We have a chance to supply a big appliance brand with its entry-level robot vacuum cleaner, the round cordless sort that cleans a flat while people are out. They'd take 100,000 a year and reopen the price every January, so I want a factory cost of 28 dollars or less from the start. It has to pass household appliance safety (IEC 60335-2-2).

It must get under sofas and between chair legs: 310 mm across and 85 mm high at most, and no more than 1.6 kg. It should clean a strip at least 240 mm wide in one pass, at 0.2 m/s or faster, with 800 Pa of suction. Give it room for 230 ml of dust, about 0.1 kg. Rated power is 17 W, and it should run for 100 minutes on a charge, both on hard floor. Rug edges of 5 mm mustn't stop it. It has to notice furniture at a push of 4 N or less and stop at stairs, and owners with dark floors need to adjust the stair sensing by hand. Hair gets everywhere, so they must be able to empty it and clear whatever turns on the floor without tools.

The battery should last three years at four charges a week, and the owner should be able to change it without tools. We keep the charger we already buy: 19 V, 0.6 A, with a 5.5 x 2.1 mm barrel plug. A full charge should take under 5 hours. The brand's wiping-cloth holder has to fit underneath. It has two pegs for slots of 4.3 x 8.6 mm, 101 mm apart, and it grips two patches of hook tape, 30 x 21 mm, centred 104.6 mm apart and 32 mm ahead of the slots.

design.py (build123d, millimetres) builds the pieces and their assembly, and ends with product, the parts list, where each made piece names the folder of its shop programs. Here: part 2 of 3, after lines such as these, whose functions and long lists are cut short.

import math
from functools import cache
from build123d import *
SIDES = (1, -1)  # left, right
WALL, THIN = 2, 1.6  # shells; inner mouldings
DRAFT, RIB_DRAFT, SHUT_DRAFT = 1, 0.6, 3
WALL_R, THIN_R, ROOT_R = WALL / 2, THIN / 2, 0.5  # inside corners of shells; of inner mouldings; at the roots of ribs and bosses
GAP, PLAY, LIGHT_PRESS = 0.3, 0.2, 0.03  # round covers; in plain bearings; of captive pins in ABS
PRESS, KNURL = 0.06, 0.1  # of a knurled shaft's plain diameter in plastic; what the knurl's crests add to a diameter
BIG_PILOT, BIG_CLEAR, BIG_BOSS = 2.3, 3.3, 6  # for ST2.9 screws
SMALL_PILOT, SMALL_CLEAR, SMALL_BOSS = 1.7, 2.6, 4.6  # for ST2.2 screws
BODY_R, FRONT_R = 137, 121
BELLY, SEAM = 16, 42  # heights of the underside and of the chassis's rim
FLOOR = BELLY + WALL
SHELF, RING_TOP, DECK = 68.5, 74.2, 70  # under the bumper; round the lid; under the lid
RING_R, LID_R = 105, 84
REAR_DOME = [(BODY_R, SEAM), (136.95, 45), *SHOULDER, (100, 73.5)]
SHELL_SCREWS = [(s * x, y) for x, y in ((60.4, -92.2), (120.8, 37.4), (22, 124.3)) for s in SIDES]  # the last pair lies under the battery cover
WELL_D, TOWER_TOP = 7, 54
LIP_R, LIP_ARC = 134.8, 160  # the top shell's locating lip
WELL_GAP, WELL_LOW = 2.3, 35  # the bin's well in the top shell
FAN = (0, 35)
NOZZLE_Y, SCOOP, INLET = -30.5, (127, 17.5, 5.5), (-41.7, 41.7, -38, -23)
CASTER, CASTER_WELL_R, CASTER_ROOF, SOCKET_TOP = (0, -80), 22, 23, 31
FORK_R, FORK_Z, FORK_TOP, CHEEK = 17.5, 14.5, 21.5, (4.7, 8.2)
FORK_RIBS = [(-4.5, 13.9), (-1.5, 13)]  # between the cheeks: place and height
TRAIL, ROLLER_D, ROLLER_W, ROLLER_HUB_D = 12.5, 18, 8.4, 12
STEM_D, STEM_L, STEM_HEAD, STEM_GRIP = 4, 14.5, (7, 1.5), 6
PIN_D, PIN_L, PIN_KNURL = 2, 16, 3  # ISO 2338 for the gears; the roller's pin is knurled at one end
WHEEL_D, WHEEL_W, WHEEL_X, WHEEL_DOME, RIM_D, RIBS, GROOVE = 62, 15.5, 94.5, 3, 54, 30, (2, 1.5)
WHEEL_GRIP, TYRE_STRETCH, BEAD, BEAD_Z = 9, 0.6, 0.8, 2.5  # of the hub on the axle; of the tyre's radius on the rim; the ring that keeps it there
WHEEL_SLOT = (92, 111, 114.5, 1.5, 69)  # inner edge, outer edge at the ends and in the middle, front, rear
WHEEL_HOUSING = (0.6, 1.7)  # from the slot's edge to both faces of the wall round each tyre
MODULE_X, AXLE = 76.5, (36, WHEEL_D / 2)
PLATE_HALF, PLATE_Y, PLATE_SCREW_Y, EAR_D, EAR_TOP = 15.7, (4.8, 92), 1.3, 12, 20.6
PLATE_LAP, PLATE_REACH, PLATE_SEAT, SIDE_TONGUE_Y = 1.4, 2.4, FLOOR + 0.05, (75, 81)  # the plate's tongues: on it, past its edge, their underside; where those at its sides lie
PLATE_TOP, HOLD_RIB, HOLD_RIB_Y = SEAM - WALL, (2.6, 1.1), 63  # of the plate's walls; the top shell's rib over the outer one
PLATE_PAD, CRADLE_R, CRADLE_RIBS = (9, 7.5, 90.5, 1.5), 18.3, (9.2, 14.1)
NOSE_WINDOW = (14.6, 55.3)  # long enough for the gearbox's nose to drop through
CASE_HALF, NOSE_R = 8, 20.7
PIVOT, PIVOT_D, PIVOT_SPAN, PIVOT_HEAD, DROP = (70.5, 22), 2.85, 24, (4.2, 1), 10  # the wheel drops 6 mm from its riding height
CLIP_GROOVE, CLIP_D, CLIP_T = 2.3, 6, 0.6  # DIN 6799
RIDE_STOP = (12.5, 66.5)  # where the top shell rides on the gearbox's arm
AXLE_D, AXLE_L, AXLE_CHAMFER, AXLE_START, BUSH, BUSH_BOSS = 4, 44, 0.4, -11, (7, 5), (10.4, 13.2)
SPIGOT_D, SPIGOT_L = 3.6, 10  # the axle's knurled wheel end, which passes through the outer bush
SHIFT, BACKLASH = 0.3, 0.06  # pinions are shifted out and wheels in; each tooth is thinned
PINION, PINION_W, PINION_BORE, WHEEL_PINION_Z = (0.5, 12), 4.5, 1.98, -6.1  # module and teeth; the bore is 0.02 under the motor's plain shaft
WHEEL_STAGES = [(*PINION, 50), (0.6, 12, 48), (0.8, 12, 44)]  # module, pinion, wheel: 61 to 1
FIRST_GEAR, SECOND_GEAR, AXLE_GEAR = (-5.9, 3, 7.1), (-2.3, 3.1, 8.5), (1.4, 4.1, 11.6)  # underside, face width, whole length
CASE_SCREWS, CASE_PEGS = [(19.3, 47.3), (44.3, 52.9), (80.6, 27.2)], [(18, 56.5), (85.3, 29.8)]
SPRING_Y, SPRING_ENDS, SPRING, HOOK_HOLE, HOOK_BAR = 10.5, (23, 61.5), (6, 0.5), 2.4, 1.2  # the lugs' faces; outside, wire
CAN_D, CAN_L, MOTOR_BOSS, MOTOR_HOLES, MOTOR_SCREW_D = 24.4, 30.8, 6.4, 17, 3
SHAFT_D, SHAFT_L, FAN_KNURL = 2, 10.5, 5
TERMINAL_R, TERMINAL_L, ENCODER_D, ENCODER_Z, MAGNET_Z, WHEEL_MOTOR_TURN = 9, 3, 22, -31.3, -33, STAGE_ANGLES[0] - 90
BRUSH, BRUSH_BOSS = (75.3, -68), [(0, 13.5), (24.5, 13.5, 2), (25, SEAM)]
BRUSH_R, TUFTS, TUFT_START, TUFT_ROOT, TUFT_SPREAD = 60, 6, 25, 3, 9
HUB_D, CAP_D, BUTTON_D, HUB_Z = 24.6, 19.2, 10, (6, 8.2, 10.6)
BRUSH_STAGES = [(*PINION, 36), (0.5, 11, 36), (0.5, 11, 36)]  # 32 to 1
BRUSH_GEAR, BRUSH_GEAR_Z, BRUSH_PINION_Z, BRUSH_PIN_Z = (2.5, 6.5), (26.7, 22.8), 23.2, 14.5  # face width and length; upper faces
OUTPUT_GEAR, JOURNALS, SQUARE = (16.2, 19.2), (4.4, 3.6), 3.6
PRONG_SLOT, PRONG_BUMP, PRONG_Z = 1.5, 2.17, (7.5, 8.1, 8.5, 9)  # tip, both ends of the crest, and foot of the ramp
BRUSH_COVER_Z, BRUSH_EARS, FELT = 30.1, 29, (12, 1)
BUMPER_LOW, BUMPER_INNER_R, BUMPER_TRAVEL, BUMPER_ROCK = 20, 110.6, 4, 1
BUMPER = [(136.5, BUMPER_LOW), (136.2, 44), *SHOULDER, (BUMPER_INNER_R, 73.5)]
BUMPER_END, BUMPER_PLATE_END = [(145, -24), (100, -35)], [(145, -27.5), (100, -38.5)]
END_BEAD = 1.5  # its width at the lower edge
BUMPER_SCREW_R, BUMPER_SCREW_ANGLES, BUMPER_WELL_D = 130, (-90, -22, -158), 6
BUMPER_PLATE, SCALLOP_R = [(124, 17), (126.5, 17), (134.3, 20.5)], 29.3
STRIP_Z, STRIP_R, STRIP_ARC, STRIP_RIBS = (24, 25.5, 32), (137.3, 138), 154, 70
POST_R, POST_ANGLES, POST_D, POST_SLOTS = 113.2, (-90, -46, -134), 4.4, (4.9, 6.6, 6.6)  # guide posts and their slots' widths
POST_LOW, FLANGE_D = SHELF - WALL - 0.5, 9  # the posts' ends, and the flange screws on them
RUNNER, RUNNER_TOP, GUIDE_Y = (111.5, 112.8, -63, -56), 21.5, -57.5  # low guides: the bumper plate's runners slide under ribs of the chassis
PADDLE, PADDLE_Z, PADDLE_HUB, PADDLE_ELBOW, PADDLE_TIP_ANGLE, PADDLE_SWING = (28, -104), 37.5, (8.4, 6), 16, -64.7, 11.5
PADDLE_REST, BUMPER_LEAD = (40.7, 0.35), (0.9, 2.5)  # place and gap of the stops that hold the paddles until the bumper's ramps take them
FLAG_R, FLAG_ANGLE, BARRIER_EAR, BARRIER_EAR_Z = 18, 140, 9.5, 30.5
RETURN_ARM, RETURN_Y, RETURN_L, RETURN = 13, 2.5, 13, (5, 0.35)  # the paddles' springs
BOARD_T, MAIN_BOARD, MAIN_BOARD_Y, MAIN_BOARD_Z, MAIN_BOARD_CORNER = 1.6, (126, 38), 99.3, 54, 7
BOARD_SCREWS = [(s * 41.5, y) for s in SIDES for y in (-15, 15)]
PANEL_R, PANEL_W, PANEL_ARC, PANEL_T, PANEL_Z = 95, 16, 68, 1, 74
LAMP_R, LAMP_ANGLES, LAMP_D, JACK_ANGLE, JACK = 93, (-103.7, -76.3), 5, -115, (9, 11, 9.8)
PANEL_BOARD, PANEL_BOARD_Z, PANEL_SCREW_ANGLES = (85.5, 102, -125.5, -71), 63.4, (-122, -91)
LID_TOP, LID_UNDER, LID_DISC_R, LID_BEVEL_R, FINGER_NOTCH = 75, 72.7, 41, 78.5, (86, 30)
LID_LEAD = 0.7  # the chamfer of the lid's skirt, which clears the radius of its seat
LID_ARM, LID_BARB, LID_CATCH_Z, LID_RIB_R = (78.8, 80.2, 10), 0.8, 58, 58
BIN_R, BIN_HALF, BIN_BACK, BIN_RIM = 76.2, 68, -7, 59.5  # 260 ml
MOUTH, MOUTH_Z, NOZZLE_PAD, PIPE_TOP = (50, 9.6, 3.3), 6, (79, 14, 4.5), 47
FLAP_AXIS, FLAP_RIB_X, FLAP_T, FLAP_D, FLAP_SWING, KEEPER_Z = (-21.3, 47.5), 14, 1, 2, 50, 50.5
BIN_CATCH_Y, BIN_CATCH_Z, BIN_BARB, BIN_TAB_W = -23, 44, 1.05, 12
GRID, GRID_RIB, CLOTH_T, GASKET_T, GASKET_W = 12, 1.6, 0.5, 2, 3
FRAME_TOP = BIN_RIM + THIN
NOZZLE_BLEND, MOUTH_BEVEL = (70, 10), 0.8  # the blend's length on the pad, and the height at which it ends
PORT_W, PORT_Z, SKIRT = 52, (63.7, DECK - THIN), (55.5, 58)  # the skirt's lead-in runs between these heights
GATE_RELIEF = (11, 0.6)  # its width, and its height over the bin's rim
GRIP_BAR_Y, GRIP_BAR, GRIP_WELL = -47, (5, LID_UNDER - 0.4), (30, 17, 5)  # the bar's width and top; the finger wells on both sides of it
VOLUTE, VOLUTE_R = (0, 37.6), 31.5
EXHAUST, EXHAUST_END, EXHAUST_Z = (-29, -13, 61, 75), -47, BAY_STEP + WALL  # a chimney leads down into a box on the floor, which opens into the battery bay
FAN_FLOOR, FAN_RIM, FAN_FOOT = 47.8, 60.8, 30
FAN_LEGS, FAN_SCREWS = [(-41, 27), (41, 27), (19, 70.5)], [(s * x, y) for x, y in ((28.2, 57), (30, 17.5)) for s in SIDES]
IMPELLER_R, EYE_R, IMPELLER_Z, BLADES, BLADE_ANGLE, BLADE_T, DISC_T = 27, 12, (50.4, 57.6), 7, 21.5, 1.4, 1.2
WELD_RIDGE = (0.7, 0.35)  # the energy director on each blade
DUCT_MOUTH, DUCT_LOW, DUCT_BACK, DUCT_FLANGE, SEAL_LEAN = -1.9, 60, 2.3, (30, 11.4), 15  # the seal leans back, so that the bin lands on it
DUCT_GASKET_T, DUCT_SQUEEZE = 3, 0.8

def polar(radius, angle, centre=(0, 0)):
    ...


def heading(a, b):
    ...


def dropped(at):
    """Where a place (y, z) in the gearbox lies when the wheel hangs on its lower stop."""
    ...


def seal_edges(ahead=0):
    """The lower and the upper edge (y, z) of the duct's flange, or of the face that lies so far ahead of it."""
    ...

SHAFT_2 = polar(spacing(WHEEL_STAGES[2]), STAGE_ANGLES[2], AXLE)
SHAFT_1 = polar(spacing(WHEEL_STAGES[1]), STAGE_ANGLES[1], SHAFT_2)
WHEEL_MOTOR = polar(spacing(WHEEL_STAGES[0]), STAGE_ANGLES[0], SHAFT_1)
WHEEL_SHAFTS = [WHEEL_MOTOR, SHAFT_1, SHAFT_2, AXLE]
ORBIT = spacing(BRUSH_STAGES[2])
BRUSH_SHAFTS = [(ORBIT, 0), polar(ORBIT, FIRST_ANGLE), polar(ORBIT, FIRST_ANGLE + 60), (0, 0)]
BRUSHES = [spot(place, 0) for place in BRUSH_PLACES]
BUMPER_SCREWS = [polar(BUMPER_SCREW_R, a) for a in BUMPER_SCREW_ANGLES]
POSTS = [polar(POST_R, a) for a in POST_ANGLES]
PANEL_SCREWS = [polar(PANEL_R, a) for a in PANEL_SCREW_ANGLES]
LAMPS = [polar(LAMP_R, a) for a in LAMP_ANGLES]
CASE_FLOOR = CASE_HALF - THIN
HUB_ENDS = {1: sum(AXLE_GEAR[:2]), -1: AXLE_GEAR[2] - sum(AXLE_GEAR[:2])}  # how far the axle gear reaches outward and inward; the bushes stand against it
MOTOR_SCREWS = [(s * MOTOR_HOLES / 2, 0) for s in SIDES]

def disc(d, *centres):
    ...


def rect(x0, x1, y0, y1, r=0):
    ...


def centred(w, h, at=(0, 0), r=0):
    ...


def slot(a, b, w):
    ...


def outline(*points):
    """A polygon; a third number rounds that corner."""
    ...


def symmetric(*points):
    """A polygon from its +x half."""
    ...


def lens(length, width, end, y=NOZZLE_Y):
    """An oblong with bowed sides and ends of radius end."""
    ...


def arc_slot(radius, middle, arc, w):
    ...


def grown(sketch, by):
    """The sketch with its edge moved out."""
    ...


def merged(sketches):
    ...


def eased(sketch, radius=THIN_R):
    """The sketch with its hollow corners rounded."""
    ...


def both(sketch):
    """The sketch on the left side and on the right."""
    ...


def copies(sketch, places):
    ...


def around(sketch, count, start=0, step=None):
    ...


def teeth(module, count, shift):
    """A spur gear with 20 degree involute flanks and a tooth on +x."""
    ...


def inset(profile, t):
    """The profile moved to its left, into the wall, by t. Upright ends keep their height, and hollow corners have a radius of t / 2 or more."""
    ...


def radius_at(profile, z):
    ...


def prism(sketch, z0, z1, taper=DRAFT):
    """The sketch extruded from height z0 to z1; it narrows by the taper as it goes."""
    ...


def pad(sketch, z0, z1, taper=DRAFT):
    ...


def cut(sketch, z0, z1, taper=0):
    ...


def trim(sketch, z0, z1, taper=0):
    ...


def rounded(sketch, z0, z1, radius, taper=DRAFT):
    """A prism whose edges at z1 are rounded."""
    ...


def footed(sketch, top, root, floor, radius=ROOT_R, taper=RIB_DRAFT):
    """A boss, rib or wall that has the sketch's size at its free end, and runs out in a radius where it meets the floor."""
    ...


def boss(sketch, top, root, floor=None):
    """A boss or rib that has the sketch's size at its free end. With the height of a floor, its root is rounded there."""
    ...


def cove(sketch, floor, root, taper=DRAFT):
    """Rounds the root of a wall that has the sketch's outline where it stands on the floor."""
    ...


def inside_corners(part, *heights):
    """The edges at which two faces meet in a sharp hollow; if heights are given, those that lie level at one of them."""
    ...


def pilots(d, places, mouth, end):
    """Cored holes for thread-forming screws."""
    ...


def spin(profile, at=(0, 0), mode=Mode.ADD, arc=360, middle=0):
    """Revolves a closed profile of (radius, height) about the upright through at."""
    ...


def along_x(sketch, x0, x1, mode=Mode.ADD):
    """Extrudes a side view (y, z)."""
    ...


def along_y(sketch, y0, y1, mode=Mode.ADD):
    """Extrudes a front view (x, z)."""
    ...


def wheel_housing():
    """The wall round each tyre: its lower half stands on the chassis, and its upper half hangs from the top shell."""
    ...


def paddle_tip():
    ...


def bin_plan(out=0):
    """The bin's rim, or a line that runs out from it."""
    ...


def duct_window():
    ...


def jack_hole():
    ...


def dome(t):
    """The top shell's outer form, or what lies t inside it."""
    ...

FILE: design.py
def make_top_shell():
    with BuildPart() as shell:
        add(dome(0))
        add(dome(WALL), mode=Mode.SUBTRACT)
        with BuildPart():  # bosses, the lid's catches, the suspension's stops and the wheel housings
            boss(eased(disc(BIG_BOSS - 0.4, *SHELL_SCREWS) + merged(slot(at, polar(10, heading((0, 0), at), at), 1.3) for at in SHELL_SCREWS)), TOWER_TOP, LID_TOP)
            boss(disc(SMALL_BOSS, *PANEL_SCREWS), PANEL_BOARD_Z + BOARD_T, LID_TOP, RING_TOP - WALL)
            boss(both(rect(LID_ARM[1] + 0.15, LID_ARM[1] + 1.75, -6.5, 6.5)), LID_CATCH_Z, DECK)
            boss(both(centred(8, THIN, (MODULE_X, RIDE_STOP[0]))), RIDE_STOP[1], DECK)
            with BuildPart():  # the ceiling lies higher under the ring than outside it
                boss(wheel_housing(), SEAM + GAP, LID_TOP, RING_TOP - WALL)
                trim(disc(2 * RING_R), SEAM, LID_TOP)
            with BuildPart():
                boss(wheel_housing(), SEAM + GAP, LID_TOP, REAR_DOME[-1][1] - WALL)
                cut(disc(2 * (RING_R - WALL + 0.6)), SEAM, LID_TOP, DRAFT)
                cut(both(centred(2 * WELL_D + 2, WELL_D + 1, SHELL_SCREWS[2])), SEAM + GAP, LID_TOP, RIB_DRAFT)
            add(dome(WALL / 2), mode=Mode.INTERSECT)
        # A rib across each housing's inner wall holds the wheel plate down against the overhung wheel's load
        ceiling = REAR_DOME[-1][1] - WALL
        boss(both(centred(*HOLD_RIB, (WHEEL_SLOT[0] - sum(WHEEL_HOUSING) / 2, HOLD_RIB_Y))), PLATE_TOP + PLAY, ceiling + WALL / 2, ceiling)
        spin([(LIP_R - 1.25, SEAM - 2), (LIP_R - 0.3, SEAM - 2), (LIP_R, SEAM, ROOT_R), (LIP_R + 1, SEAM), (LIP_R - 1.45, SEAM + 11)], arc=LIP_ARC, middle=90)
        # The bin's well, and the window for the fan's duct
        add(footed(bin_plan(WELL_GAP + THIN - 0.35), WELL_LOW, DECK - 1, DECK - WALL, THIN_R))
        cut(bin_plan(WELL_GAP), DECK + 0.5, WELL_LOW - 1, RIB_DRAFT)
        cut(duct_window(), DECK + 0.5, WELL_LOW - 1, SHUT_DRAFT)
        cut(both(rect(LID_ARM[0] - 1.5, LID_ARM[1] + 0.1, -LID_ARM[2] / 2 - GAP, LID_ARM[2] / 2 + GAP)), DECK - WALL - 0.5, DECK + 1)
        # Bezel of the panel
        pad(arc_slot(PANEL_R, -90, PANEL_ARC, PANEL_W + 3), RING_TOP, PANEL_Z + PANEL_T, 15)
        cut(arc_slot(PANEL_R, -90, PANEL_ARC, PANEL_W + 0.4), PANEL_Z, LID_TOP + 1)
        cut(disc(LAMP_D + 0.4, *LAMPS) + jack_hole(), DECK, LID_TOP)
        # Slots that guide the bumper and stop it at both ends
        cut(merged(centred(w, POST_D + BUMPER_TRAVEL + 0.1, (x, y + BUMPER_TRAVEL / 2), POST_D / 2 - 0.2) for (x, y), w in zip(POSTS, POST_SLOTS)), SHELF - WALL - 1, SHELF + 1)
        pilots(BIG_PILOT, SHELL_SCREWS[:2], TOWER_TOP, SHELF - 1.5)
        pilots(BIG_PILOT, SHELL_SCREWS[2:], TOWER_TOP, DECK - 0.5)
        pilots(SMALL_PILOT, PANEL_SCREWS, PANEL_BOARD_Z + BOARD_T, PANEL_Z - 1.5)
    return shell.part


def lid_gaps(end=LID_R + 5):
    return both(rect(LID_ARM[1], end, -LID_ARM[2] / 2 - 1, LID_ARM[2] / 2 + 1))


def make_lid():
    low = DECK + WALL
    with BuildPart() as lid:
        spin([(0, LID_TOP - 0.4), (LID_DISC_R - 0.3, LID_TOP - 0.4), (LID_DISC_R, LID_TOP), (LID_BEVEL_R, LID_TOP - 0.2), (LID_R - 0.1, 73.6), (LID_R, DECK + LID_LEAD),
              (LID_R - LID_LEAD, DECK), (LID_R - 1.5, DECK), (LID_R - 1.6, low, THIN_R), (LID_BEVEL_R, low), (LID_BEVEL_R - 3, LID_UNDER), (0, LID_UNDER)])
        cut(lid_gaps() + centred(FINGER_NOTCH[1] - 8, 6, (0, LID_R)), DECK - 1, low)
        # A ring keeps the bin from lifting, and two arms snap under the deck's catches
        pad(disc(2 * LID_RIB_R + THIN) - disc(2 * LID_RIB_R - THIN), LID_UNDER, DECK + GAP, DRAFT)
        fillet(inside_corners(lid.part, LID_UNDER), ROOT_R)
        x0, x1, w = LID_ARM
        catch = LID_CATCH_Z + 0.05
        arm = outline((x0 - 0.2, low + 0.5), (x0, catch - 3.4), (x1 - 0.3, catch - 3.4), (x1 + LID_BARB, catch - 1.2), (x1 + LID_BARB, catch - 0.55), (x1, catch), (x1, low + 0.5))
        with BuildPart():
            along_y(both(arm), -w, w)
            trim(centred(2 * LID_R, w), low + 0.5, catch - 4, RIB_DRAFT)
    return lid.part


def make_panel():
    with BuildPart() as panel:
        pad(arc_slot(PANEL_R, -90, PANEL_ARC, PANEL_W), 0, PANEL_T, 0)
        cut(disc(LAMP_D + 0.4, *LAMPS) + jack_hole(), 0, PANEL_T)
    return panel.part


def main_board_edge():
    x, y = MAIN_BOARD[0] / 2, MAIN_BOARD[1] / 2
    half = [(x, -y), (x, y - MAIN_BOARD_CORNER), (x - MAIN_BOARD_CORNER, y)]
    return half + [(-u, v) for u, v in reversed(half)]


def make_main_board():
    with BuildPart() as board:
        pad(outline(*main_board_edge()), 0, BOARD_T, 0)
        cut(disc(SMALL_CLEAR, *BOARD_SCREWS) + disc(FAN_PEG_D, (FAN_SOCKET[0] - FAN_PEG_OUT, FAN_SOCKET[1])), 0, BOARD_T)
    return board.part


def make_panel_board():
    inner, outer, start, end = PANEL_BOARD
    with BuildPart() as board:
        spin([(inner, 0), (outer, 0), (outer, BOARD_T), (inner, BOARD_T)], arc=end - start, middle=(start + end) / 2)
        cut(disc(SMALL_CLEAR, *PANEL_SCREWS), 0, BOARD_T)
    return board.part


# Bumper

def front_plan(end):
    return symmetric((145, -145), *end)


def bumper_ramps():
    """Bevels inside the lower edge, which push both paddles back as the bumper is lowered"""
    r, (width, height) = BUMPER[0][0] - WALL, BUMPER_LEAD
    with BuildPart() as ramps:
        for angle in (PADDLE_TIP_ANGLE, -180 - PADDLE_TIP_ANGLE):
            spin([(r - 1, BUMPER_LOW), (r + width, BUMPER_LOW), (r - 0.2, BUMPER_LOW + height), (r - 1, BUMPER_LOW + height)], arc=8, middle=angle)
    return ramps.part


def bumper_lean():
    """The inner face of the bumper's ends, which leans enough for the mould to shut on it"""
    r, top = inset(BUMPER, WALL)[0][0], BUMPER[-1][1]
    return [(r, BUMPER_LOW), (r - (top - BUMPER_LOW) * math.tan(math.radians(SHUT_DRAFT)), top)]


def make_bumper():
    top = BUMPER[-1][1]
    with BuildPart() as bumper:
        spin([*BUMPER, *inset(BUMPER, WALL)[::-1]], arc=170, middle=-90)
        trim(front_plan(BUMPER_END), BUMPER_LOW, LID_TOP, DRAFT)
        with BuildPart():  # a bead inside each end
            spin([*inset(BUMPER, WALL / 2), (BUMPER_INNER_R, BUMPER_LOW)], arc=170, middle=-90)
            spin([*bumper_lean(), (0, top), (0, BUMPER_LOW)], mode=Mode.SUBTRACT, middle=-90)
            trim(front_plan(BUMPER_END), BUMPER_LOW, LID_TOP, DRAFT)
            cut(grown(front_plan(BUMPER_END), -END_BEAD), BUMPER_LOW, LID_TOP, SHUT_DRAFT)
            trim(disc(2 * BODY_R) - disc(2 * BUMPER_SCREW_R), BUMPER_LOW, SEAM + 12)
        with BuildPart():  # bosses for the plate's screws
            boss(disc(SMALL_BOSS - 0.4, *BUMPER_SCREWS) + merged(slot(polar(BUMPER_SCREW_R, a), polar(BODY_R, a), 1.3) for a in BUMPER_SCREW_ANGLES), SEAM, top)
            spin([*inset(BUMPER, WALL / 2), (BUMPER_INNER_R, BUMPER_LOW)], mode=Mode.INTERSECT, arc=170, middle=-90)
        add(bumper_ramps(), mode=Mode.SUBTRACT)
        # Guide posts, and ribs that ride on the top shell
        boss(disc(POST_D, *POSTS), POST_LOW, top - 1)
        pad(copies(centred(1.4, 11, (POST_R, 0)), [Rot(Z=a) for a in POST_ANGLES]), top - WALL + 0.1, SHELF + 0.05, DRAFT)
        pilots(SMALL_PILOT, POSTS, POST_LOW, top - 1.3)
        pilots(SMALL_PILOT, BUMPER_SCREWS, SEAM, SEAM + 16)
    return bumper.part


def bumper_wells(t):
    return prism(disc(BUMPER_WELL_D + 1.5 * t, *BUMPER_SCREWS), BUMPER_PLATE[0][1], SEAM - THIN + t, RIB_DRAFT)


def make_bumper_plate():
    (inner, low), _, (outer, _) = BUMPER_PLATE
    with BuildPart() as plate:
        spin([(inner, low), (outer, low), *[(r, z + 1.8) for r, z in reversed(BUMPER_PLATE)]], arc=170, middle=-90)
        trim(front_plan(BUMPER_PLATE_END), low, SEAM)
        cut(disc(2 * SCALLOP_R, *BRUSHES), low, SEAM)
        add(bumper_wells(THIN))
        boss(both(rect(*RUNNER)), RUNNER_TOP, low + 0.9)
        spin([*BUMPER_PLATE[1:], (outer + 1, BUMPER_PLATE[2][1]), (outer + 1, low)], mode=Mode.SUBTRACT, arc=170, middle=-90)
        add(bumper_wells(0), mode=Mode.SUBTRACT)
        cut(disc(SMALL_CLEAR, *BUMPER_SCREWS), SEAM - 3, SEAM)
    return plate.part


def make_bumper_strip():
    low, bead, high = STRIP_Z
    step = STRIP_ARC / STRIP_RIBS
    with BuildPart() as strip:
        spin([(radius_at(BUMPER, low), low), (STRIP_R[1], low), (STRIP_R[1], bead), (STRIP_R[0], bead), (STRIP_R[0], high), (radius_at(BUMPER, high), high)], arc=STRIP_ARC, middle=-90)
        pad(around(rect(STRIP_R[0] - 0.5, STRIP_R[1] - 0.1, -1.6, 1.6), STRIP_RIBS, -90 - (STRIP_ARC - step) / 2, step), bead, high, 0)
    return strip.part


def make_left_paddle():
    d, h = PADDLE_HUB
    tip = (paddle_tip()[0] - PADDLE[0], paddle_tip()[1] - PADDLE[1])
    with BuildPart() as paddle:
        pad(slot((0, 0), (PADDLE_ELBOW, 0), 4) + slot((PADDLE_ELBOW, 0), tip, 4) + slot((0, 0), polar(FLAG_R - 0.8, FLAG_ANGLE), 3.4), -1.2, 1.2, 0)
        for s in SIDES:
            pad(disc(d) + rect(RETURN_ARM - 3, RETURN_ARM + 3, 0, RETURN_Y), 0, s * h / 2, RIB_DRAFT)
        pad(Rot(Z=FLAG_ANGLE) * centred(1.3, 3, (FLAG_R, 0)), 0, -8, RIB_DRAFT)
        along_y(disc(RETURN[0] - 2 * RETURN[1] - 0.3, (RETURN_ARM, 0)), 1, RETURN_Y + 2.5)
        cut(disc(POST_D + GAP), -h, h)
    return paddle.part


def make_right_paddle():
    with BuildPart() as paddle:
        add(make_left_paddle().mirror(Plane.YZ))
    return paddle.part


def coil(size, length):
    with BuildPart() as spring:
        pad(disc(size[0]) - disc(size[0] - 2 * size[1]), 0, length, 0)
    return spring.part


def make_return_spring():
    return coil(RETURN, RETURN_L)


# Wheel modules

def make_suspension_spring():
    return coil(SPRING, SPRING_ENDS[1] - SPRING_ENDS[0])


def plate_tongues():
    """They lie on the chassis's floor: one at the rear, and one on each side, which keeps the plate from twisting."""
    return rect(-7, 7, PLATE_Y[1] - PLATE_LAP, PLATE_Y[1] + PLATE_REACH) + both(rect(PLATE_HALF - PLATE_LAP, PLATE_HALF + PLATE_REACH, *SIDE_TONGUE_Y))


def plate_holes():
    """Side view of the holes for the pivot pin and the spring's hook."""
    return disc(PIVOT_D + 0.15, PIVOT), disc(HOOK_HOLE, (SPRING_Y, SPRING_ENDS[0] - HOOK_BAR - HOOK_HOLE / 2))


def plate_ear():
    """The ear that lies on the chassis, over the plate's screw."""
    return rect(-4, 4, PLATE_SCREW_Y - 3.8, PLATE_Y[0] + 2.8, 1)


def make_wheel_plate():
    half, y0, y1, depth = PLATE_PAD
    with BuildPart() as plate:
        pad(rect(-PLATE_HALF, PLATE_HALF, *PLATE_Y, 2), BELLY, FLOOR, 0)
        pad(rect(-half - 0.3, half + 0.3, y0, y1, 2), BELLY, BELLY - depth, 20)
        cut(rect(-half + 1.6, half - 1.6, y0 + 2, y1 - 2, 1), FLOOR, FLOOR - depth, 20)
        # Cradles of the axle, on both sides of the gearbox's nose
        below = rect(0, 70, 0, BELLY)
        for s in SIDES:
            for x in CRADLE_RIBS:
                along_x(disc(2 * CRADLE_R, AXLE) & below, s * (x + 0.65) - 0.65, s * (x + 0.65) + 0.65)
            along_x(disc(2 * CRADLE_R - 4.5, AXLE) & below, s * CRADLE_RIBS[0] + s, s * CRADLE_RIBS[1] + s * 0.5)
        # Ribs with the saddles that end the wheel's drop, lugs for the pivot and the spring, the tongues at the rear and the ear at the front
        y, z = dropped(AXLE)
        with BuildPart():
            boss(both(rect(CASE_HALF + 2.3, CASE_HALF + 3.6, SPRING_Y + 3, PIVOT[0] - 3)), PIVOT[1] + 1, BELLY + 1)
            seat = z - BUSH_BOSS[0] / 2
            along_x(outline((y - 3, seat), (y + 3, seat), (y + 8, seat + 4), (y - 8, seat + 4)), -PLATE_HALF, PLATE_HALF, Mode.SUBTRACT)
        boss(both(rect(CASE_HALF + 0.5, PIVOT_SPAN / 2, PIVOT[0] - 4, PIVOT[0] + 4)), PIVOT[1] + 4, BELLY + 1)
        boss(centred(2.4, SPRING[0], (0, SPRING_Y)), SPRING_ENDS[0], BELLY)
        with BuildPart():  # walls with a slot for the hub; on either side of the robot, one of them closes the wheel's housing
            faces = [WHEEL_SLOT[0] - MODULE_X - t for t in WHEEL_HOUSING]
            boss(both(rect(*faces, PLATE_Y[0] + 1.2, PIVOT[0] - 5)), PLATE_TOP, BELLY + 1)
            cut(centred(2 * PLATE_HALF, 11, (0, (y + AXLE[0]) / 2)), FLOOR + 1, SEAM, -RIB_DRAFT)
        pad(plate_tongues() & rect(-PLATE_HALF, PLATE_HALF, *PLATE_Y), FLOOR, FLOOR + 1, 0)
        pad(plate_tongues(), PLATE_SEAT, FLOOR + THIN, 0)
        with BuildPart():
            pad(plate_ear(), FLOOR, EAR_TOP + WALL, DRAFT)
            along_x(outline((-5, FLOOR), (PLATE_Y[0], FLOOR), (PLATE_Y[0] - 0.05, EAR_TOP), (-5, EAR_TOP)), -5, 5, Mode.SUBTRACT)
        boss(disc(BIG_BOSS, (0, PLATE_SCREW_Y)), EAR_TOP + 8, EAR_TOP + 1)
        cut(rect(-CASE_HALF - 0.6, CASE_HALF + 0.6, *NOSE_WINDOW), 10, FLOOR + 1)
        cut(rect(-CRADLE_RIBS[0], CRADLE_RIBS[0], *NOSE_WINDOW), 10, BELLY)
        cut(centred(2 * CASE_HALF + 0.8, 16, (0, dropped(SHAFT_2)[0])), FLOOR - depth, FLOOR + 1)
        along_x(merged(plate_holes()), -PLATE_HALF, PIVOT_SPAN / 2 + 1, Mode.SUBTRACT)
        pilots(BIG_PILOT, [(0, PLATE_SCREW_Y)], EAR_TOP + 8, EAR_TOP)
    return plate.part


def pivot_groove():
    """Both ends of the clip's groove, from under the head."""
    return PIVOT_SPAN + GAP, PIVOT_SPAN + GAP + CLIP_T + 0.05

def pivot_profile():
    (d, h), r, end = PIVOT_HEAD, PIVOT_D / 2, pivot_groove()[1] + 1.2
    return [(0, -h), (d / 2 - 0.3, -h), (d / 2, 0.3 - h), (d / 2, 0), (r, 0), (r, end - 0.5), (r - 0.5, end), (0, end)]


def make_pivot_pin():
    with BuildPart() as pin:
        spin(pivot_profile())
        cut(disc(PIVOT_D + 1) - disc(CLIP_GROOVE), *pivot_groove())
    return pin.part


def chambers(t):
    """The gear chambers, which are greased, with a wall of t."""
    radii = (12.3, 13.9, 15.6, NOSE_R - THIN)
    return [disc(2 * (r + t), at) for r, at in zip(radii, WHEEL_SHAFTS)]


def case_ears(w):
    return [slot(at, polar(4, heading(at, towards), at), w) for at, towards in zip(CASE_SCREWS, (AXLE, SHAFT_2, SHAFT_1))]


def case_half(s):
    """What the outer (1) and the inner (-1) half of a gearbox share."""
    top = SPRING_ENDS[1]
    with BuildPart() as half:
        for chamber in [*chambers(THIN), slot(PIVOT, polar(4, heading(PIVOT, SHAFT_2), PIVOT), 7)]:
            pad(chamber, 0, s * CASE_HALF, DRAFT)
        arm = outline((SPRING_Y - 3.5, top), (SPRING_Y + 3.5, top), (SPRING_Y + 6, 37), (32, 48), (SPRING_Y + 6.5, RIDE_STOP[1], 3), (SPRING_Y - 3.5, RIDE_STOP[1], 1.5))
        pad(merged([arm, *case_ears(5.6), slot(CASE_PEGS[1], polar(6, heading(CASE_PEGS[1], SHAFT_1), CASE_PEGS[1]), 5.6), slot(CASE_PEGS[1], CASE_SCREWS[2], 5)]), 0, s * THIN, 0)
        fillet(inside_corners(half.part, s * THIN).filter_by(lambda edge: edge.length > SMALL_BOSS), ROOT_R)
        if s < 0:
            for ear in case_ears(SMALL_BOSS):
                pad(ear, 0, -CASE_HALF + 0.5, DRAFT)
        pad(disc(BUSH_BOSS[0] + 0.08, AXLE), s * (CASE_HALF - 1), s * BUSH_BOSS[1], RIB_DRAFT)
        for chamber in chambers(0):
            add(rounded(chamber, 0, s * CASE_FLOOR, THIN_R), mode=Mode.SUBTRACT)
        cut(disc(BUSH[0] - 0.01, AXLE), s * CASE_FLOOR, s * (HUB_ENDS[s] + PLAY + BUSH[1]), 0.55)
        cut(disc(PIVOT_D + 0.15, PIVOT), s * CASE_HALF, 0, -RIB_DRAFT)  # narrowest at the outer face, where it bears on the pin
        cut(disc(HOOK_HOLE, (SPRING_Y, top + HOOK_BAR + HOOK_HOLE / 2)), 0, s * CASE_HALF, -RIB_DRAFT)
    return half.part


def gear_pin_z(k):
    """Where the pin of the first or second gear starts. Each lies captive between blind holes in both halves."""
    return (-10, -6)[k]


def make_left_inner_case():
    with BuildPart() as case:
        add(case_half(-1))
        # Bosses for the gears' pins, pegs for the outer half and the motor's seat
        pad(disc(5.2, SHAFT_1), -CASE_HALF + 1, gear_pin_z(0) - 1.3)
        boss(disc(SMALL_BOSS, SHAFT_1), FIRST_GEAR[0] - 0.15, -CASE_HALF + 1)
        boss(disc(SMALL_BOSS, SHAFT_2), SECOND_GEAR[0] - 0.15, -CASE_HALF + 1, -CASE_FLOOR)
        fillet(inside_corners(case.part, -CASE_HALF), ROOT_R)
        pad(disc(PIN_D, *CASE_PEGS), -1, THIN, 0)
        for k, at in enumerate((SHAFT_1, SHAFT_2)):
            cut(disc(PIN_D - LIGHT_PRESS, at), gear_pin_z(k), 0)
        cut(Pos(*WHEEL_MOTOR) * Rot(Z=WHEEL_MOTOR_TURN) * motor_holes(), -CASE_HALF, -CASE_FLOOR)
        pilots(SMALL_PILOT, CASE_SCREWS, 0, 2 - CASE_HALF)
    return case.part


def make_left_outer_case():
    with BuildPart() as case:
        add(case_half(1))
        # Bosses for the gears' pins
        pad(disc(5.2, SHAFT_2), CASE_HALF - 1, gear_pin_z(1) + PIN_L + 1.5)
        boss(disc(SMALL_BOSS, SHAFT_1), FIRST_GEAR[0] + FIRST_GEAR[2] + 0.25, CASE_HALF - 1)
        fillet(inside_corners(case.part, CASE_HALF, CASE_FLOOR), ROOT_R)
        for k, at in enumerate((SHAFT_1, SHAFT_2)):
            cut(disc(PIN_D + 0.05, at), gear_pin_z(k) + PIN_L + GAP, 0, -RIB_DRAFT)
        cut(disc(AXLE_D + 0.6, AXLE), 0, BUSH_BOSS[1])
        cut(disc(SMALL_CLEAR, *CASE_SCREWS) + disc(PIN_D + 0.15, *CASE_PEGS), 0, THIN)
    return case.part


def make_right_inner_case():
    with BuildPart() as case:
        add(make_left_inner_case().mirror(Plane.XY))
    return case.part


def make_right_outer_case():
    with BuildPart() as case:
        add(make_left_outer_case().mirror(Plane.XY))
    return case.part


def motor_holes():
    return disc(MOTOR_BOSS + 0.1) + disc(MOTOR_SCREW_D + 0.4, *MOTOR_SCREWS)


def cluster(before, after, face, length):
    """The wheel of one stage with the pinion of the next."""
    with BuildPart() as gear:
        pad(teeth(before[0], before[2], -SHIFT), 0, face, 0)
        pad(teeth(after[0], after[1], SHIFT), face, length, 0)
        cut(disc(PIN_D + 0.15), 0, length)
    return gear.part


def make_first_gear():
    return cluster(*WHEEL_STAGES[:2], *FIRST_GEAR[1:])


def make_second_gear():
    return cluster(*WHEEL_STAGES[1:], *SECOND_GEAR[1:])


def make_axle_gear():
    module, _, count = WHEEL_STAGES[2]
    low, face, _ = AXLE_GEAR
    with BuildPart() as gear:
        pad(teeth(module, count, -SHIFT), low, low + face, 0)
        cut(disc(module * count - 7), low, low + face - WALL, 3)
        pad(disc(AXLE_D + 4.2), HUB_ENDS[1], -HUB_ENDS[-1], RIB_DRAFT)
        fillet(inside_corners(gear.part, low + face - WALL), WALL_R)
        cut(disc(AXLE_D - PRESS), -HUB_ENDS[-1], HUB_ENDS[1])
    return gear.part


def make_pinion():
    with BuildPart() as pinion:
        pad(teeth(*PINION, SHIFT), 0, PINION_W, 0)
        cut(disc(PINION_BORE), 0, PINION_W)
    return pinion.part


def axle_profile():
    r, spigot, c, step = AXLE_D / 2, SPIGOT_D / 2, AXLE_CHAMFER, AXLE_L - SPIGOT_L
    return [(0, 0), (r - c, 0), (r, c), (r, step - 0.5), (spigot, step), (spigot, AXLE_L - c), (spigot - c, AXLE_L), (0, AXLE_L)]


def make_axle():  # knurled under the gear and on the spigot
    with BuildPart() as axle:
        spin(axle_profile())
    return axle.part


def bead(r):
    """The ring on the rim and its groove in the tyre"""
    return [(r, BEAD_Z + 1.2), (r + BEAD, BEAD_Z), (r, BEAD_Z - BEAD)]


def make_wheel():
    r, seat, bore_end = RIM_D / 2, (SPIGOT_D - PRESS) / 2, MODULE_X + AXLE_START + AXLE_L - WHEEL_X
    with BuildPart() as wheel:
        with BuildSketch(Plane.XZ):
            with BuildLine():
                Polyline((r - 0.2, WHEEL_W), *bead(r), (r - 0.03, 0), (r - THIN, 0), (r - THIN - 0.2, WHEEL_W - 1.4))
                TangentArc((0, WHEEL_W + 1.2), (r - THIN - 0.2, WHEEL_W - 1.4), tangent=(1, 0))
                Polyline((0, WHEEL_W + 1.2), (0, WHEEL_W + WHEEL_DOME), (2.5, WHEEL_W + WHEEL_DOME))
                SagittaArc((2.5, WHEEL_W + WHEEL_DOME), (r - 0.2, WHEEL_W), 0.6)
            make_face()
        revolve(axis=Axis.Z)
        with BuildPart():  # hub and spokes
            pad(disc(AXLE_D + 3.8), -3, WHEEL_W + 2, -DRAFT)
            boss(around(rect(2, r - 1, -0.5, 0.5), 6), 3, WHEEL_W + 2)
            spin([(0, -3), (r, -3), (r, WHEEL_W - 0.9), (0, WHEEL_W + 2.4)], mode=Mode.INTERSECT)
        fillet(inside_corners(wheel.part), ROOT_R)
        spin([(0, -3), (AXLE_D / 2 + 0.5, -3), (AXLE_D / 2 + 0.1, -2.5), (AXLE_D / 2 + 0.01, bore_end - WHEEL_GRIP - 0.6), (seat, bore_end - WHEEL_GRIP), (seat, bore_end), (0, bore_end)], mode=Mode.SUBTRACT)
    return wheel.part


def make_tyre():
    r, inside = WHEEL_D / 2, RIM_D / 2 - TYRE_STRETCH
    with BuildPart() as tyre:
        spin([(inside, 0), (r, 0, 0.8), (r, WHEEL_W, 0.8), (inside - 0.2, WHEEL_W), *bead(inside)])
        w, depth = GROOVE
        cut(around(outline((r - depth, -w / 2 + 0.3), (r + 1, -w / 2 - 0.2), (r + 1, w / 2 + 0.2), (r - depth, w / 2 - 0.3)), RIBS), 0, WHEEL_W)
    return tyre.part


# Caster

def fork_hollow(t=0):
    """The cored top of the caster's disc"""
    with BuildPart() as hollow:
        spin([(STEM_D / 2 + 1.9 - t, FORK_TOP), (STEM_D / 2 + 2 - t, FORK_Z + THIN - t), (FORK_R - THIN - 0.2 + t, FORK_Z + THIN - t, 4.4 + t), (FORK_R - THIN + t, FORK_TOP)])
        cut(rect(-CHEEK[0] - 2.2 + t, CHEEK[0] + 2.2 - t, 2.2 + t, 20), FORK_TOP, FORK_Z, -DRAFT)
    return hollow.part


def make_caster_fork():
    axis = (TRAIL, ROLLER_D / 2)
    with BuildPart() as fork:
        spin([(0, FORK_Z), (FORK_R - 0.2, FORK_Z, 6), (FORK_R, FORK_TOP), (0, FORK_TOP)])
        with BuildPart():
            along_x(outline((-7, FORK_Z + 0.5), (TRAIL + 3.6, axis[1] - 5.6, 3.4), (TRAIL + 3.9, FORK_TOP), (-7, FORK_TOP)), -10, 10)
            trim(both(rect(CHEEK[0], CHEEK[1], -9, 20)), FORK_TOP, 0, RIB_DRAFT)
        cut(rect(-CHEEK[0] - 0.2, CHEEK[0] + 0.2, 4.4, 20), 5, FORK_TOP, RIB_DRAFT)
        for y, z in FORK_RIBS:
            boss(centred(2 * CHEEK[0] + 1, 1, (0, y)), z, FORK_Z + 0.5)
        add(fork_hollow(), mode=Mode.SUBTRACT)
        pad(disc(STEM_D + 3.6), FORK_TOP, CASTER_ROOF - 0.05)
        cut(disc(STEM_D - PRESS), SOCKET_TOP + PLAY - STEM_L, CASTER_ROOF)
        along_x(disc(PIN_D, axis), -10, 10, Mode.SUBTRACT)
    return fork.part


def stem_profile():
    (d, h), r = STEM_HEAD, STEM_D / 2
    return [(0, 0), (r - 0.4, 0), (r, 0.4), (r, STEM_L), (d / 2, STEM_L), (d / 2, STEM_L + h - 0.3), (d / 2 - 0.3, STEM_L + h), (0, STEM_L + h)]


def make_caster_stem():  # knurled where it sits in the fork
    with BuildPart() as stem:
        spin(stem_profile())
    return stem.part


def make_caster_roller():
    r, half, bore = ROLLER_HUB_D / 2, ROLLER_W / 2, (PIN_D + 0.15) / 2
    side = [(bore, half + 0.3), (2.3, half + 0.3), (2.5, 0.7), (r - 1.5, 0.7), (r - 1.3, half), (r - 0.05, half)]
    with BuildPart() as roller:
        spin([*side, (r, 0), *[(x, -z) for x, z in reversed(side)]])
    return roller.part


def make_caster_tyre():
    with BuildPart() as tyre:
        spin([(ROLLER_HUB_D / 2 - 0.15, -ROLLER_W / 2), (ROLLER_D / 2, -ROLLER_W / 2, 2.5), (ROLLER_D / 2, ROLLER_W / 2, 2.5), (ROLLER_HUB_D / 2 - 0.15, ROLLER_W / 2)])
    return tyre.part


# Side brushes

def make_brush_gear():
    return cluster(*BRUSH_STAGES[:2], *BRUSH_GEAR)


def make_brush_shaft():
    """The last gear, with both its journals and the split square pin onto which the brush snaps."""
    module, _, count = BRUSH_STAGES[2]
    low, high = OUTPUT_GEAR
    with BuildPart() as shaft:
        pad(teeth(module, count, -SHIFT), low, high, 0)
        cut(disc(module * count - 5) - disc(JOURNALS[1]), high, low + 1.4)
        boss(disc(JOURNALS[1]), BRUSH_PIN_Z + PIN_L + PLAY - GAP, low)
        pad(disc(7), low, BRUSH_BOSS[0][1] + WALL + 0.1, 0)
        pad(disc(JOURNALS[0]), low, HUB_Z[2] + THIN, 0)
        tip, first, last, foot = PRONG_Z
        with BuildPart():
            along_y(symmetric((SQUARE / 2 - 0.1, tip), (PRONG_BUMP, first), (PRONG_BUMP, last), (SQUARE / 2, foot), (SQUARE / 2, low)), -SQUARE / 2, SQUARE / 2)
            trim(disc(JOURNALS[0]), tip, low)
        cut(centred(PRONG_SLOT, 8), tip, BRUSH_BOSS[0][1], RIB_DRAFT)
    return shaft.part


def make_brush_cover():
    r = radius_at(BRUSH_BOSS[1:], BRUSH_COVER_Z - 2) - WALL - 0.1
    with BuildPart() as cover:
        pad(disc(2 * r) + slot((-BRUSH_EARS, 0), (BRUSH_EARS, 0), 6), BRUSH_COVER_Z, BRUSH_COVER_Z + THIN, 0)
        pad(disc(2 * r) - disc(2 * r - 2.6), BRUSH_COVER_Z, BRUSH_COVER_Z - 2, 3)
        for shaft, top in zip(BRUSH_SHAFTS[1:3], BRUSH_GEAR_Z):
            boss(disc(4, shaft), top + GAP, BRUSH_COVER_Z + 0.5)
        boss(disc(JOURNALS[1] + 2.6), BRUSH_GEAR_Z[0] + 0.6, BRUSH_COVER_Z + 0.5)
        cut(disc(PIN_D + 0.1, *BRUSH_SHAFTS[1:3]) + disc(JOURNALS[1] + PLAY), 20, BRUSH_PIN_Z + PIN_L + PLAY)
        cut(disc(JOURNALS[1] - 1.2), BRUSH_COVER_Z, BRUSH_COVER_Z + THIN)  # the shaft's end bears on a ring, and its gate mark runs free
        cut(Pos(ORBIT, 0) * Rot(Z=90) * motor_holes() + both(disc(SMALL_CLEAR, (BRUSH_EARS, 0))), BRUSH_COVER_Z, BRUSH_COVER_Z + THIN)
    return cover.part


def make_brush_hub():
    _, low, high = HUB_Z
    with BuildPart() as hub:
        spin([(0, high + THIN), (HUB_D / 2, high + THIN), (HUB_D / 2 - 0.1, low, 1.2), (8.8, low), (8.7, high), (4, high), (3.9, PRONG_Z[3]), (0, PRONG_Z[3])])
        cut(around(rect(8, HUB_D, -TUFT_ROOT / 2 - 0.05, TUFT_ROOT / 2 + 0.05), TUFTS), low - 1, high)
        cut(centred(SQUARE + 0.1, SQUARE + 0.1), low - 1, high + THIN)
    return hub.part


def make_brush_cap():
    low, top, _ = HUB_Z
    r, button = CAP_D / 2, BUTTON_D / 2
    with BuildPart() as cap:
        # Its rim is coned, and rides up over the edge of a rug
        spin([(0, low), (button, low, 0.5), (button + 0.1, low + 0.7), (button + 1.1, low + 0.7), (button + 1.4, low + 0.2), (r - 0.1, low + 1.1, 0.8), (r, top),
              (button - 0.8, top), (button - 1.4, low + 1.2), (0, low + 1.2)])
        # Pegs between the tufts set it in the hub
        pad(around(centred(1.1, 2.5, (8.1, 0)), 3, 180 / TUFTS), low + 2, top + 1.2, 0)
    return cap.part


def make_felt_washer():
    with BuildPart() as washer:
        pad(disc(FELT[0]) - disc(JOURNALS[0]), 0, FELT[1], 0)
    return washer.part


# Fan

def outlet_plan():
    x0, x1, y0, y1 = EXHAUST
    return outline((x0, y0, 1), (0, y0), (0, VOLUTE[1] + VOLUTE_R - 0.5), (x1, y1), (x0, y1, 1))


def volute_plan(t):
    return disc(2 * (VOLUTE_R + t), VOLUTE) + grown(outlet_plan(), t)


def exhaust_roof():
    """The foot of the chimney, which covers the box on the chassis's floor."""
    return rect(EXHAUST_END - 1.4, EXHAUST[0] - 0.5, EXHAUST[2] - 1.3, EXHAUST[3] + 1.3)


def chimney_side():
    """The upper and the lower end (x, z) of the chimney's side over its foot, which leans enough for the mould to shut on it."""
    x, foot = EXHAUST[0] - THIN, EXHAUST_Z + PLAY
    return (x, FAN_FLOOR), (x - (FAN_FLOOR - foot) * math.tan(math.radians(SHUT_DRAFT)), foot)


def leg_wells(t):
    return rounded(disc(7.3 + 1.8 * t, *FAN_LEGS), FAN_FLOOR + THIN, FAN_FOOT + THIN - t, ROOT_R + t / 2)


def fan_ears(at, w):
    return merged(slot(p, polar(math.dist(p, VOLUTE) - VOLUTE_R - 0.5, heading(p, VOLUTE), p), w) for p in at)


def make_fan_housing():
    with BuildPart() as housing:
        pad(volute_plan(THIN), FAN_FLOOR, FAN_RIM, RIB_DRAFT)
        pad(fan_ears(FAN_SCREWS, SMALL_BOSS + 0.2), FAN_FLOOR, FAN_RIM, RIB_DRAFT)
        pad(fan_ears(FAN_LEGS, 12.2), FAN_FLOOR, FAN_FLOOR + THIN, 0)
        add(leg_wells(THIN))
        fillet(inside_corners(housing.part, FAN_FLOOR), THIN_R)
        foot, (x0, x1, y0, y1) = EXHAUST_Z + PLAY, EXHAUST
        pad(grown(rect(*EXHAUST, 1), THIN), FAN_FLOOR, foot, RIB_DRAFT)
        with BuildPart():  # the chimney's side leans out toward its foot
            pad(rect(x0 - 5, x0 + 1, y0 - THIN, y1 + THIN), FAN_FLOOR, foot, RIB_DRAFT)
            along_y(outline(*chimney_side(), (x0 + 1, foot), (x0 + 1, FAN_FLOOR)), y0 - 5, y1 + 5, Mode.INTERSECT)
        pad(exhaust_roof(), foot, foot + THIN, 0)
        add(rounded(disc(2 * VOLUTE_R + 0.24, VOLUTE), FAN_RIM, FAN_FLOOR + THIN, THIN_R, RIB_DRAFT), mode=Mode.SUBTRACT)
        cut(outlet_plan(), FAN_FLOOR + THIN, FAN_RIM, -RIB_DRAFT)
        cut(rect(*EXHAUST, 1), FAN_FLOOR + THIN, foot, RIB_DRAFT)
        add(leg_wells(0), mode=Mode.SUBTRACT)
        cut(disc(BIG_CLEAR, *FAN_LEGS), FAN_FOOT, FAN_FLOOR)
        cut(Pos(*FAN) * motor_holes(), FAN_FLOOR, FAN_FLOOR + THIN)
        pilots(SMALL_PILOT, FAN_SCREWS, FAN_RIM, FAN_FLOOR + THIN)
    return housing.part


def duct_plan(t, start=DUCT_MOUTH):
    end = FAN[1] + EYE_R + 2.5 + t
    return symmetric((PORT_W / 2 + t + (DUCT_MOUTH - start) * 0.28, start), (11.5 + 0.75 * t, end, 11 + t))


def duct_bore(start):
    """The duct's passage, from y = start to the fan's eye."""
    low, high, end = FAN_RIM + THIN, PORT_Z[1], FAN[1] + 20
    with BuildPart() as bore:
        pad(duct_plan(0, start), low - 2, high + 2, 0)
        rise = [(y - DUCT_MOUTH) * math.tan(math.radians(RIB_DRAFT)) for y in (start, end)]
        along_x(outline((start, low + rise[0]), (end, low + rise[1]), (end, high - rise[1]), (start, high - rise[0])), -60, 60, Mode.INTERSECT)
        fillet([edge for edge in bore.edges() if edge.center().Y > start + 1 and abs((edge % 0.5).Z) < 0.5], THIN_R)
    return bore.part


def make_fan_cover():
    half, (low, high) = DUCT_FLANGE[0], seal_edges()
    with BuildPart() as cover:
        pad(volute_plan(THIN) + fan_ears(FAN_SCREWS, 5.6), FAN_RIM, FAN_RIM + THIN, 0)
        add(footed(duct_plan(THIN, DUCT_BACK - 0.8), DECK, FAN_RIM, FAN_RIM + THIN, THIN_R, DRAFT))
        fillet([edge for edge in cover.edges().group_by(Axis.Z)[-1] if edge.center().Y > DUCT_BACK], THIN_R + THIN)
        with BuildPart():
            pad(rect(-half - 0.1, half + 0.1, DUCT_MOUTH - 1, DUCT_BACK), low[1], high[1], RIB_DRAFT)
            along_x(outline(low, high, (DUCT_BACK + 1, high[1]), (DUCT_BACK + 1, low[1])), -half - 1, half + 1, Mode.INTERSECT)
        spin([(VOLUTE_R - 2.3, FAN_RIM), (VOLUTE_R - 1.3, FAN_RIM, THIN_R), (VOLUTE_R - 1.2, FAN_RIM - 1.2), (VOLUTE_R - 0.2, FAN_RIM - 1.2), (VOLUTE_R, FAN_RIM),
              (VOLUTE_R, FAN_RIM + 1), (VOLUTE_R - 2.3, FAN_RIM + 1)], VOLUTE)
        add(duct_bore(DUCT_MOUTH - 1), mode=Mode.SUBTRACT)
        cut(disc(2 * EYE_R + 1.2, FAN), FAN_RIM, FAN_RIM + 3)
        cut(disc(SMALL_CLEAR, *FAN_SCREWS), FAN_RIM, FAN_RIM + THIN)
    return cover.part


def blades(width):
    start, end = EYE_R + BLADE_T / 2 + 0.1, IMPELLER_R - BLADE_T / 2 - 0.2
    spiral = [polar(r, -math.degrees(math.log(r / start) / math.tan(math.radians(BLADE_ANGLE)))) for r in (start, math.sqrt(start * end), end)]
    with BuildSketch() as blade:
        SlotArc(Edge.make_three_point_arc(*spiral), width)
    return around(blade.sketch, BLADES)


def weld_ridges():
    """The ridges on the blades, as they lie melted into the shroud."""
    return prism(blades(WELD_RIDGE[0]), IMPELLER_Z[1], IMPELLER_Z[1] + WELD_RIDGE[1], 30)


def make_impeller():
    (low, high), r, tip = IMPELLER_Z, SHAFT_D / 2, FAN_FLOOR + SHAFT_L
    plate = [(0, low + 2.4), (9.6, low + 2.4, 3), (16, low, 12), (IMPELLER_R + 2, low)]
    with BuildPart() as impeller:
        pad(blades(BLADE_T), low + 0.6, high, 1.5)
        spin([*[(x, z + 0.6) for x, z, *_ in plate], (plate[-1][0], low - 1), (0, low - 1)], mode=Mode.SUBTRACT)
        spin([*plate, *[(x, z + DISC_T, *radius) for x, z, *radius in reversed(plate)]])
        # The hub is pressed on until the shaft meets the floor of its bore
        spin([(0, low), (2.9, low), (3, low + 3), (2.5, tip + 1.3, 1), (0, tip + 1.3)])
        fillet(inside_corners(impeller.part), DISC_T / 2)
        trim(disc(2 * IMPELLER_R), low, tip + 2)
        add(weld_ridges())
        spin([(0, low), (r + 0.4, low), (r, low + 0.7), (r, tip), (0, tip)], mode=Mode.SUBTRACT)
    return impeller.part


def make_impeller_shroud():
    z = IMPELLER_Z[1]
    with BuildPart() as shroud:
        spin([(EYE_R - 1.1, z - 1), (EYE_R, z - 1), (EYE_R + 0.05, z), (IMPELLER_R, z), (IMPELLER_R, z + 1.3), (EYE_R + 0.1, z + 1.3), (EYE_R, z + 4), (EYE_R - 1, z + 4)])
        add(weld_ridges(), mode=Mode.SUBTRACT)
    return shroud.part


def make_duct_gasket():
    half, height = DUCT_FLANGE
    with BuildPart() as gasket:
        pad(rect(-half, half, 0, height, 1), 0, DUCT_GASKET_T, 0)
        cut(rect(-PORT_W / 2, PORT_W / 2, 3.1, height - 3.1, 1), 0, DUCT_GASKET_T)
    return gasket.part


# Dust bin

def caster_step(t):
    return rounded(disc(2 * (CASTER_WELL_R + 6.5 + t), CASTER), FLOOR - 1, BARRIER_EAR_Z - 4.5 + t, THIN_R + t, 3)


def pipe_bore(t, top):
    length, width, end = MOUTH
    return prism(lens(length + 2 * t, width + 2 * t, end + t), MOUTH_Z, top, RIB_DRAFT)


def bin_barbs(low):
    """The strips, from the rim down to low, within which the bin's barbs lie."""
    return prism(both(centred(4.4, 8, (BIN_HALF + 0.8, BIN_CATCH_Y))), BIN_RIM, low, SHUT_DRAFT)


def nozzle_blend(t, top):
    """The flanks that blend the nozzle's ends into its pad, or what lies t inside them."""
    (length, z), (_, width, end) = NOZZLE_BLEND, NOZZLE_PAD
    with BuildPart() as blend:
        loft([Pos(Z=top) * lens(length - 2 * t, width - 0.8 - 2 * t, end - t).face(), Pos(Z=z + 1.5 * t) * lens(MOUTH[0] + 2.6, width - 2 - 2 * t, end - t).face()], ruled=True)
    return blend.part


def make_bin():
    axis_y, axis_z = FLAP_AXIS
    with BuildPart() as dust_bin:
        add(rounded(bin_plan(), BIN_RIM, FLOOR, THIN_R + THIN))
        with BuildPart(mode=Mode.SUBTRACT):  # the room inside
            pad(bin_plan(-THIN), BIN_RIM, FLOOR + THIN, DRAFT)
            add(caster_step(THIN), mode=Mode.SUBTRACT)
        fillet(inside_corners(dust_bin.part), THIN_R)
        add(caster_step(0), mode=Mode.SUBTRACT)
        # Nozzle
        add(footed(grown(lens(*NOZZLE_PAD), -0.25), BELLY + 0.6, FLOOR + 1, FLOOR, THIN_R, 10))
        add(nozzle_blend(0, FLOOR - 0.5))
        with BuildPart() as nozzle:
            add(footed(lens(MOUTH[0] + 3.3, MOUTH[1] + 3.3, MOUTH[2] + 1.65), MOUTH_Z, FLOOR + 1, FLOOR, THIN_R, 4))
            chamfer(nozzle.edges().group_by(Axis.Z)[0], MOUTH_BEVEL)
        add(nozzle_blend(THIN, FLOOR + THIN), mode=Mode.SUBTRACT)
        # Pipe with radii along its sides, ribs that carry the flap, and barbs for the cover
        pad(lens(MOUTH[0] + 3, MOUTH[1] + 3, MOUTH[2] + 1.5), NOZZLE_BLEND[1] + 2, PIPE_TOP, RIB_DRAFT)
        with BuildPart():
            cove(lens(MOUTH[0] + 2.8, MOUTH[1] + 2.8, MOUTH[2] + 1.4), FLOOR + THIN, FLOOR + 1)
            trim(centred(MOUTH[0] - 2 * MOUTH[2], 2 * MOUTH[1], (0, NOZZLE_Y)), FLOOR, PIPE_TOP)
        with BuildPart():
            ribs = both(rect(FLAP_RIB_X - 0.7, FLAP_RIB_X + 0.7, NOZZLE_Y, axis_y + 4))
            boss(eased(ribs + lens(MOUTH[0] + 2, MOUTH[1] + 2, MOUTH[2] + 1), WALL_R), KEEPER_Z, FLOOR + 1)
            cut(rect(-BIN_R, BIN_R, -BIN_R, axis_y - 2.6), PIPE_TOP - 0.5, KEEPER_Z + 1, -RIB_DRAFT)
        cut(centred(40, FLAP_D + PLAY, (0, axis_y)), axis_z - FLAP_D / 2 - 0.05, KEEPER_Z + 1)
        add(pipe_bore(0, PIPE_TOP + 1), mode=Mode.SUBTRACT)
        with BuildPart():
            x, z = BIN_HALF, BIN_CATCH_Z
            along_y(both(outline((x - 1, BIN_RIM), (x, BIN_RIM), (x + 0.12, z + 4), (x + BIN_BARB, z + 0.6), (x + BIN_BARB, z), (x - 1, z))), BIN_CATCH_Y - 5, BIN_CATCH_Y + 5)
            add(bin_barbs(z - 1), mode=Mode.INTERSECT)
    return dust_bin.part


def make_flap_keeper():
    """A bar across both ribs; its nibs close their notches over the flap's pivots."""
    with BuildPart() as keeper:
        pad(rect(-FLAP_RIB_X - 2, FLAP_RIB_X + 2, -1.6, 4, 0.5), KEEPER_Z, KEEPER_Z + THIN)
        pad(both(centred(2, FLAP_D + 0.1, (FLAP_RIB_X, 0))), KEEPER_Z, FLAP_AXIS[1] + FLAP_D / 2 + GAP)
    return keeper.part


def make_inlet_flap():
    y = NOZZLE_Y - FLAP_AXIS[0]
    with BuildPart() as flap:
        pad(lens(MOUTH[0] + 1.6, MOUTH[1] + 1.2, MOUTH[2] + 0.6, y) + rect(-FLAP_RIB_X + 1.3, FLAP_RIB_X - 1.3, y, 0), -FLAP_T / 2, FLAP_T / 2, 0)
        along_x(disc(FLAP_D), -FLAP_RIB_X - 2.5, FLAP_RIB_X + 2.5)
    return flap.part


def make_filter_frame():
    with BuildPart() as frame:
        pad(bin_plan(-0.1), BIN_RIM, FRAME_TOP, 0)
        with BuildSketch(mode=Mode.PRIVATE) as windows:
            with Locations((0, BIN_BACK - 5.5 - 2.5 * GRID)):
                with GridLocations(GRID, GRID, 11, 5):
                    Rectangle(GRID - GRID_RIB, GRID - GRID_RIB)
            add(bin_plan(-5.5), mode=Mode.INTERSECT)
            add(rect(-2.5 * GRID, 2.5 * GRID, BIN_BACK - 5.5 - 2 * GRID, BIN_BACK), mode=Mode.SUBTRACT)  # baffle over the pipe
        cut(merged(f for f in windows.faces() if f.area > 20), BIN_RIM, FRAME_TOP)
        pad(bin_plan(-THIN - PLAY) - bin_plan(-THIN - 1.5), BIN_RIM, BIN_RIM - 2.5, 3)
    return frame.part


def make_filter_cloth():
    with BuildPart() as cloth:
        pad(bin_plan(-GASKET_W - 0.4), 0, CLOTH_T, 0)
    return cloth.part


def make_bin_gasket():
    with BuildPart() as gasket:
        pad(bin_plan(-0.1) - bin_plan(-GASKET_W - 0.2), 0, GASKET_T, 0)
    return gasket.part


def grip_wells(t):
    length, width, depth = GRIP_WELL
    return rounded(merged(centred(length + 2 * t, width + 2 * t, (0, GRIP_BAR_Y + s * (GRIP_BAR[0] + width) / 2), 4 + t) for s in SIDES), DECK, DECK - depth - t, THIN_R + t)


def grip_bar(t):
    """The bar between the wells, which stands high enough to be pinched, or what lies t inside it."""
    return prism(centred(GRIP_WELL[0] - 8.4 - 2 * t, GRIP_BAR[0] - 0.1 - 2 * t, (0, GRIP_BAR_Y)), DECK - 0.5 - t, GRIP_BAR[1] - t, DRAFT)


def bin_cover_windows():
    """Side view of the windows that the bin's barbs enter, and front view of the port."""
    return rect(BIN_CATCH_Y - 3.7, BIN_CATCH_Y + 3.7, BIN_CATCH_Z - 0.05, BIN_CATCH_Z + 4.5), rect(-PORT_W / 2, PORT_W / 2, *PORT_Z)


def gate_relief():
    """A notch in the cover's skirt, which clears the mark of the bin's gate."""
    return prism(rect(-GATE_RELIEF[0] / 2, GATE_RELIEF[0] / 2, BIN_BACK - 1, DUCT_MOUTH), SKIRT[0] - 1, BIN_RIM + GATE_RELIEF[1], SHUT_DRAFT)


def make_bin_cover():
    (skirt, widest), shoulder = SKIRT, FRAME_TOP + 0.7 * GASKET_T
    with BuildPart() as cover:
        pad(bin_plan(1.85), widest, DECK, RIB_DRAFT)
        pad(bin_plan(1.85), widest, skirt, 20)
        cut(bin_plan(0.25), skirt, shoulder, RIB_DRAFT)
        # Two tabs spring over the bin's barbs, and are pulled aside to open it
        pad(both(centred(1.65, BIN_TAB_W, (BIN_HALF + 1.025, BIN_CATCH_Y))), widest, BIN_CATCH_Z - 3, RIB_DRAFT)
        cut(bin_plan(-1.5), shoulder, DECK - THIN, DRAFT)
        add([*grip_wells(THIN), *grip_bar(0)])
        fillet(inside_corners(cover.part, DECK - THIN), THIN_R)
        add([*grip_wells(0), *grip_bar(THIN)], mode=Mode.SUBTRACT)
        with BuildPart():  # the port's leaning face, which lands on the duct's gasket
            (low, high), root = seal_edges(DUCT_GASKET_T - DUCT_SQUEEZE), BIN_BACK + 1
            along_x(outline((root, widest + 0.5), low, high, (high[0] - 1.3, high[1]), (high[0] - 1.4, DECK), (root, DECK)), -40, 40)
            trim(symmetric((DUCT_FLANGE[0] + 0.3, BIN_BACK), (DUCT_FLANGE[0], 0)), widest, LID_TOP)
        add(gate_relief(), mode=Mode.SUBTRACT)
        catch, port = bin_cover_windows()
        along_x(catch, -BIN_R, BIN_R, Mode.SUBTRACT)
        along_y(port, BIN_BACK - 3, 0, Mode.SUBTRACT)
    return cover.part
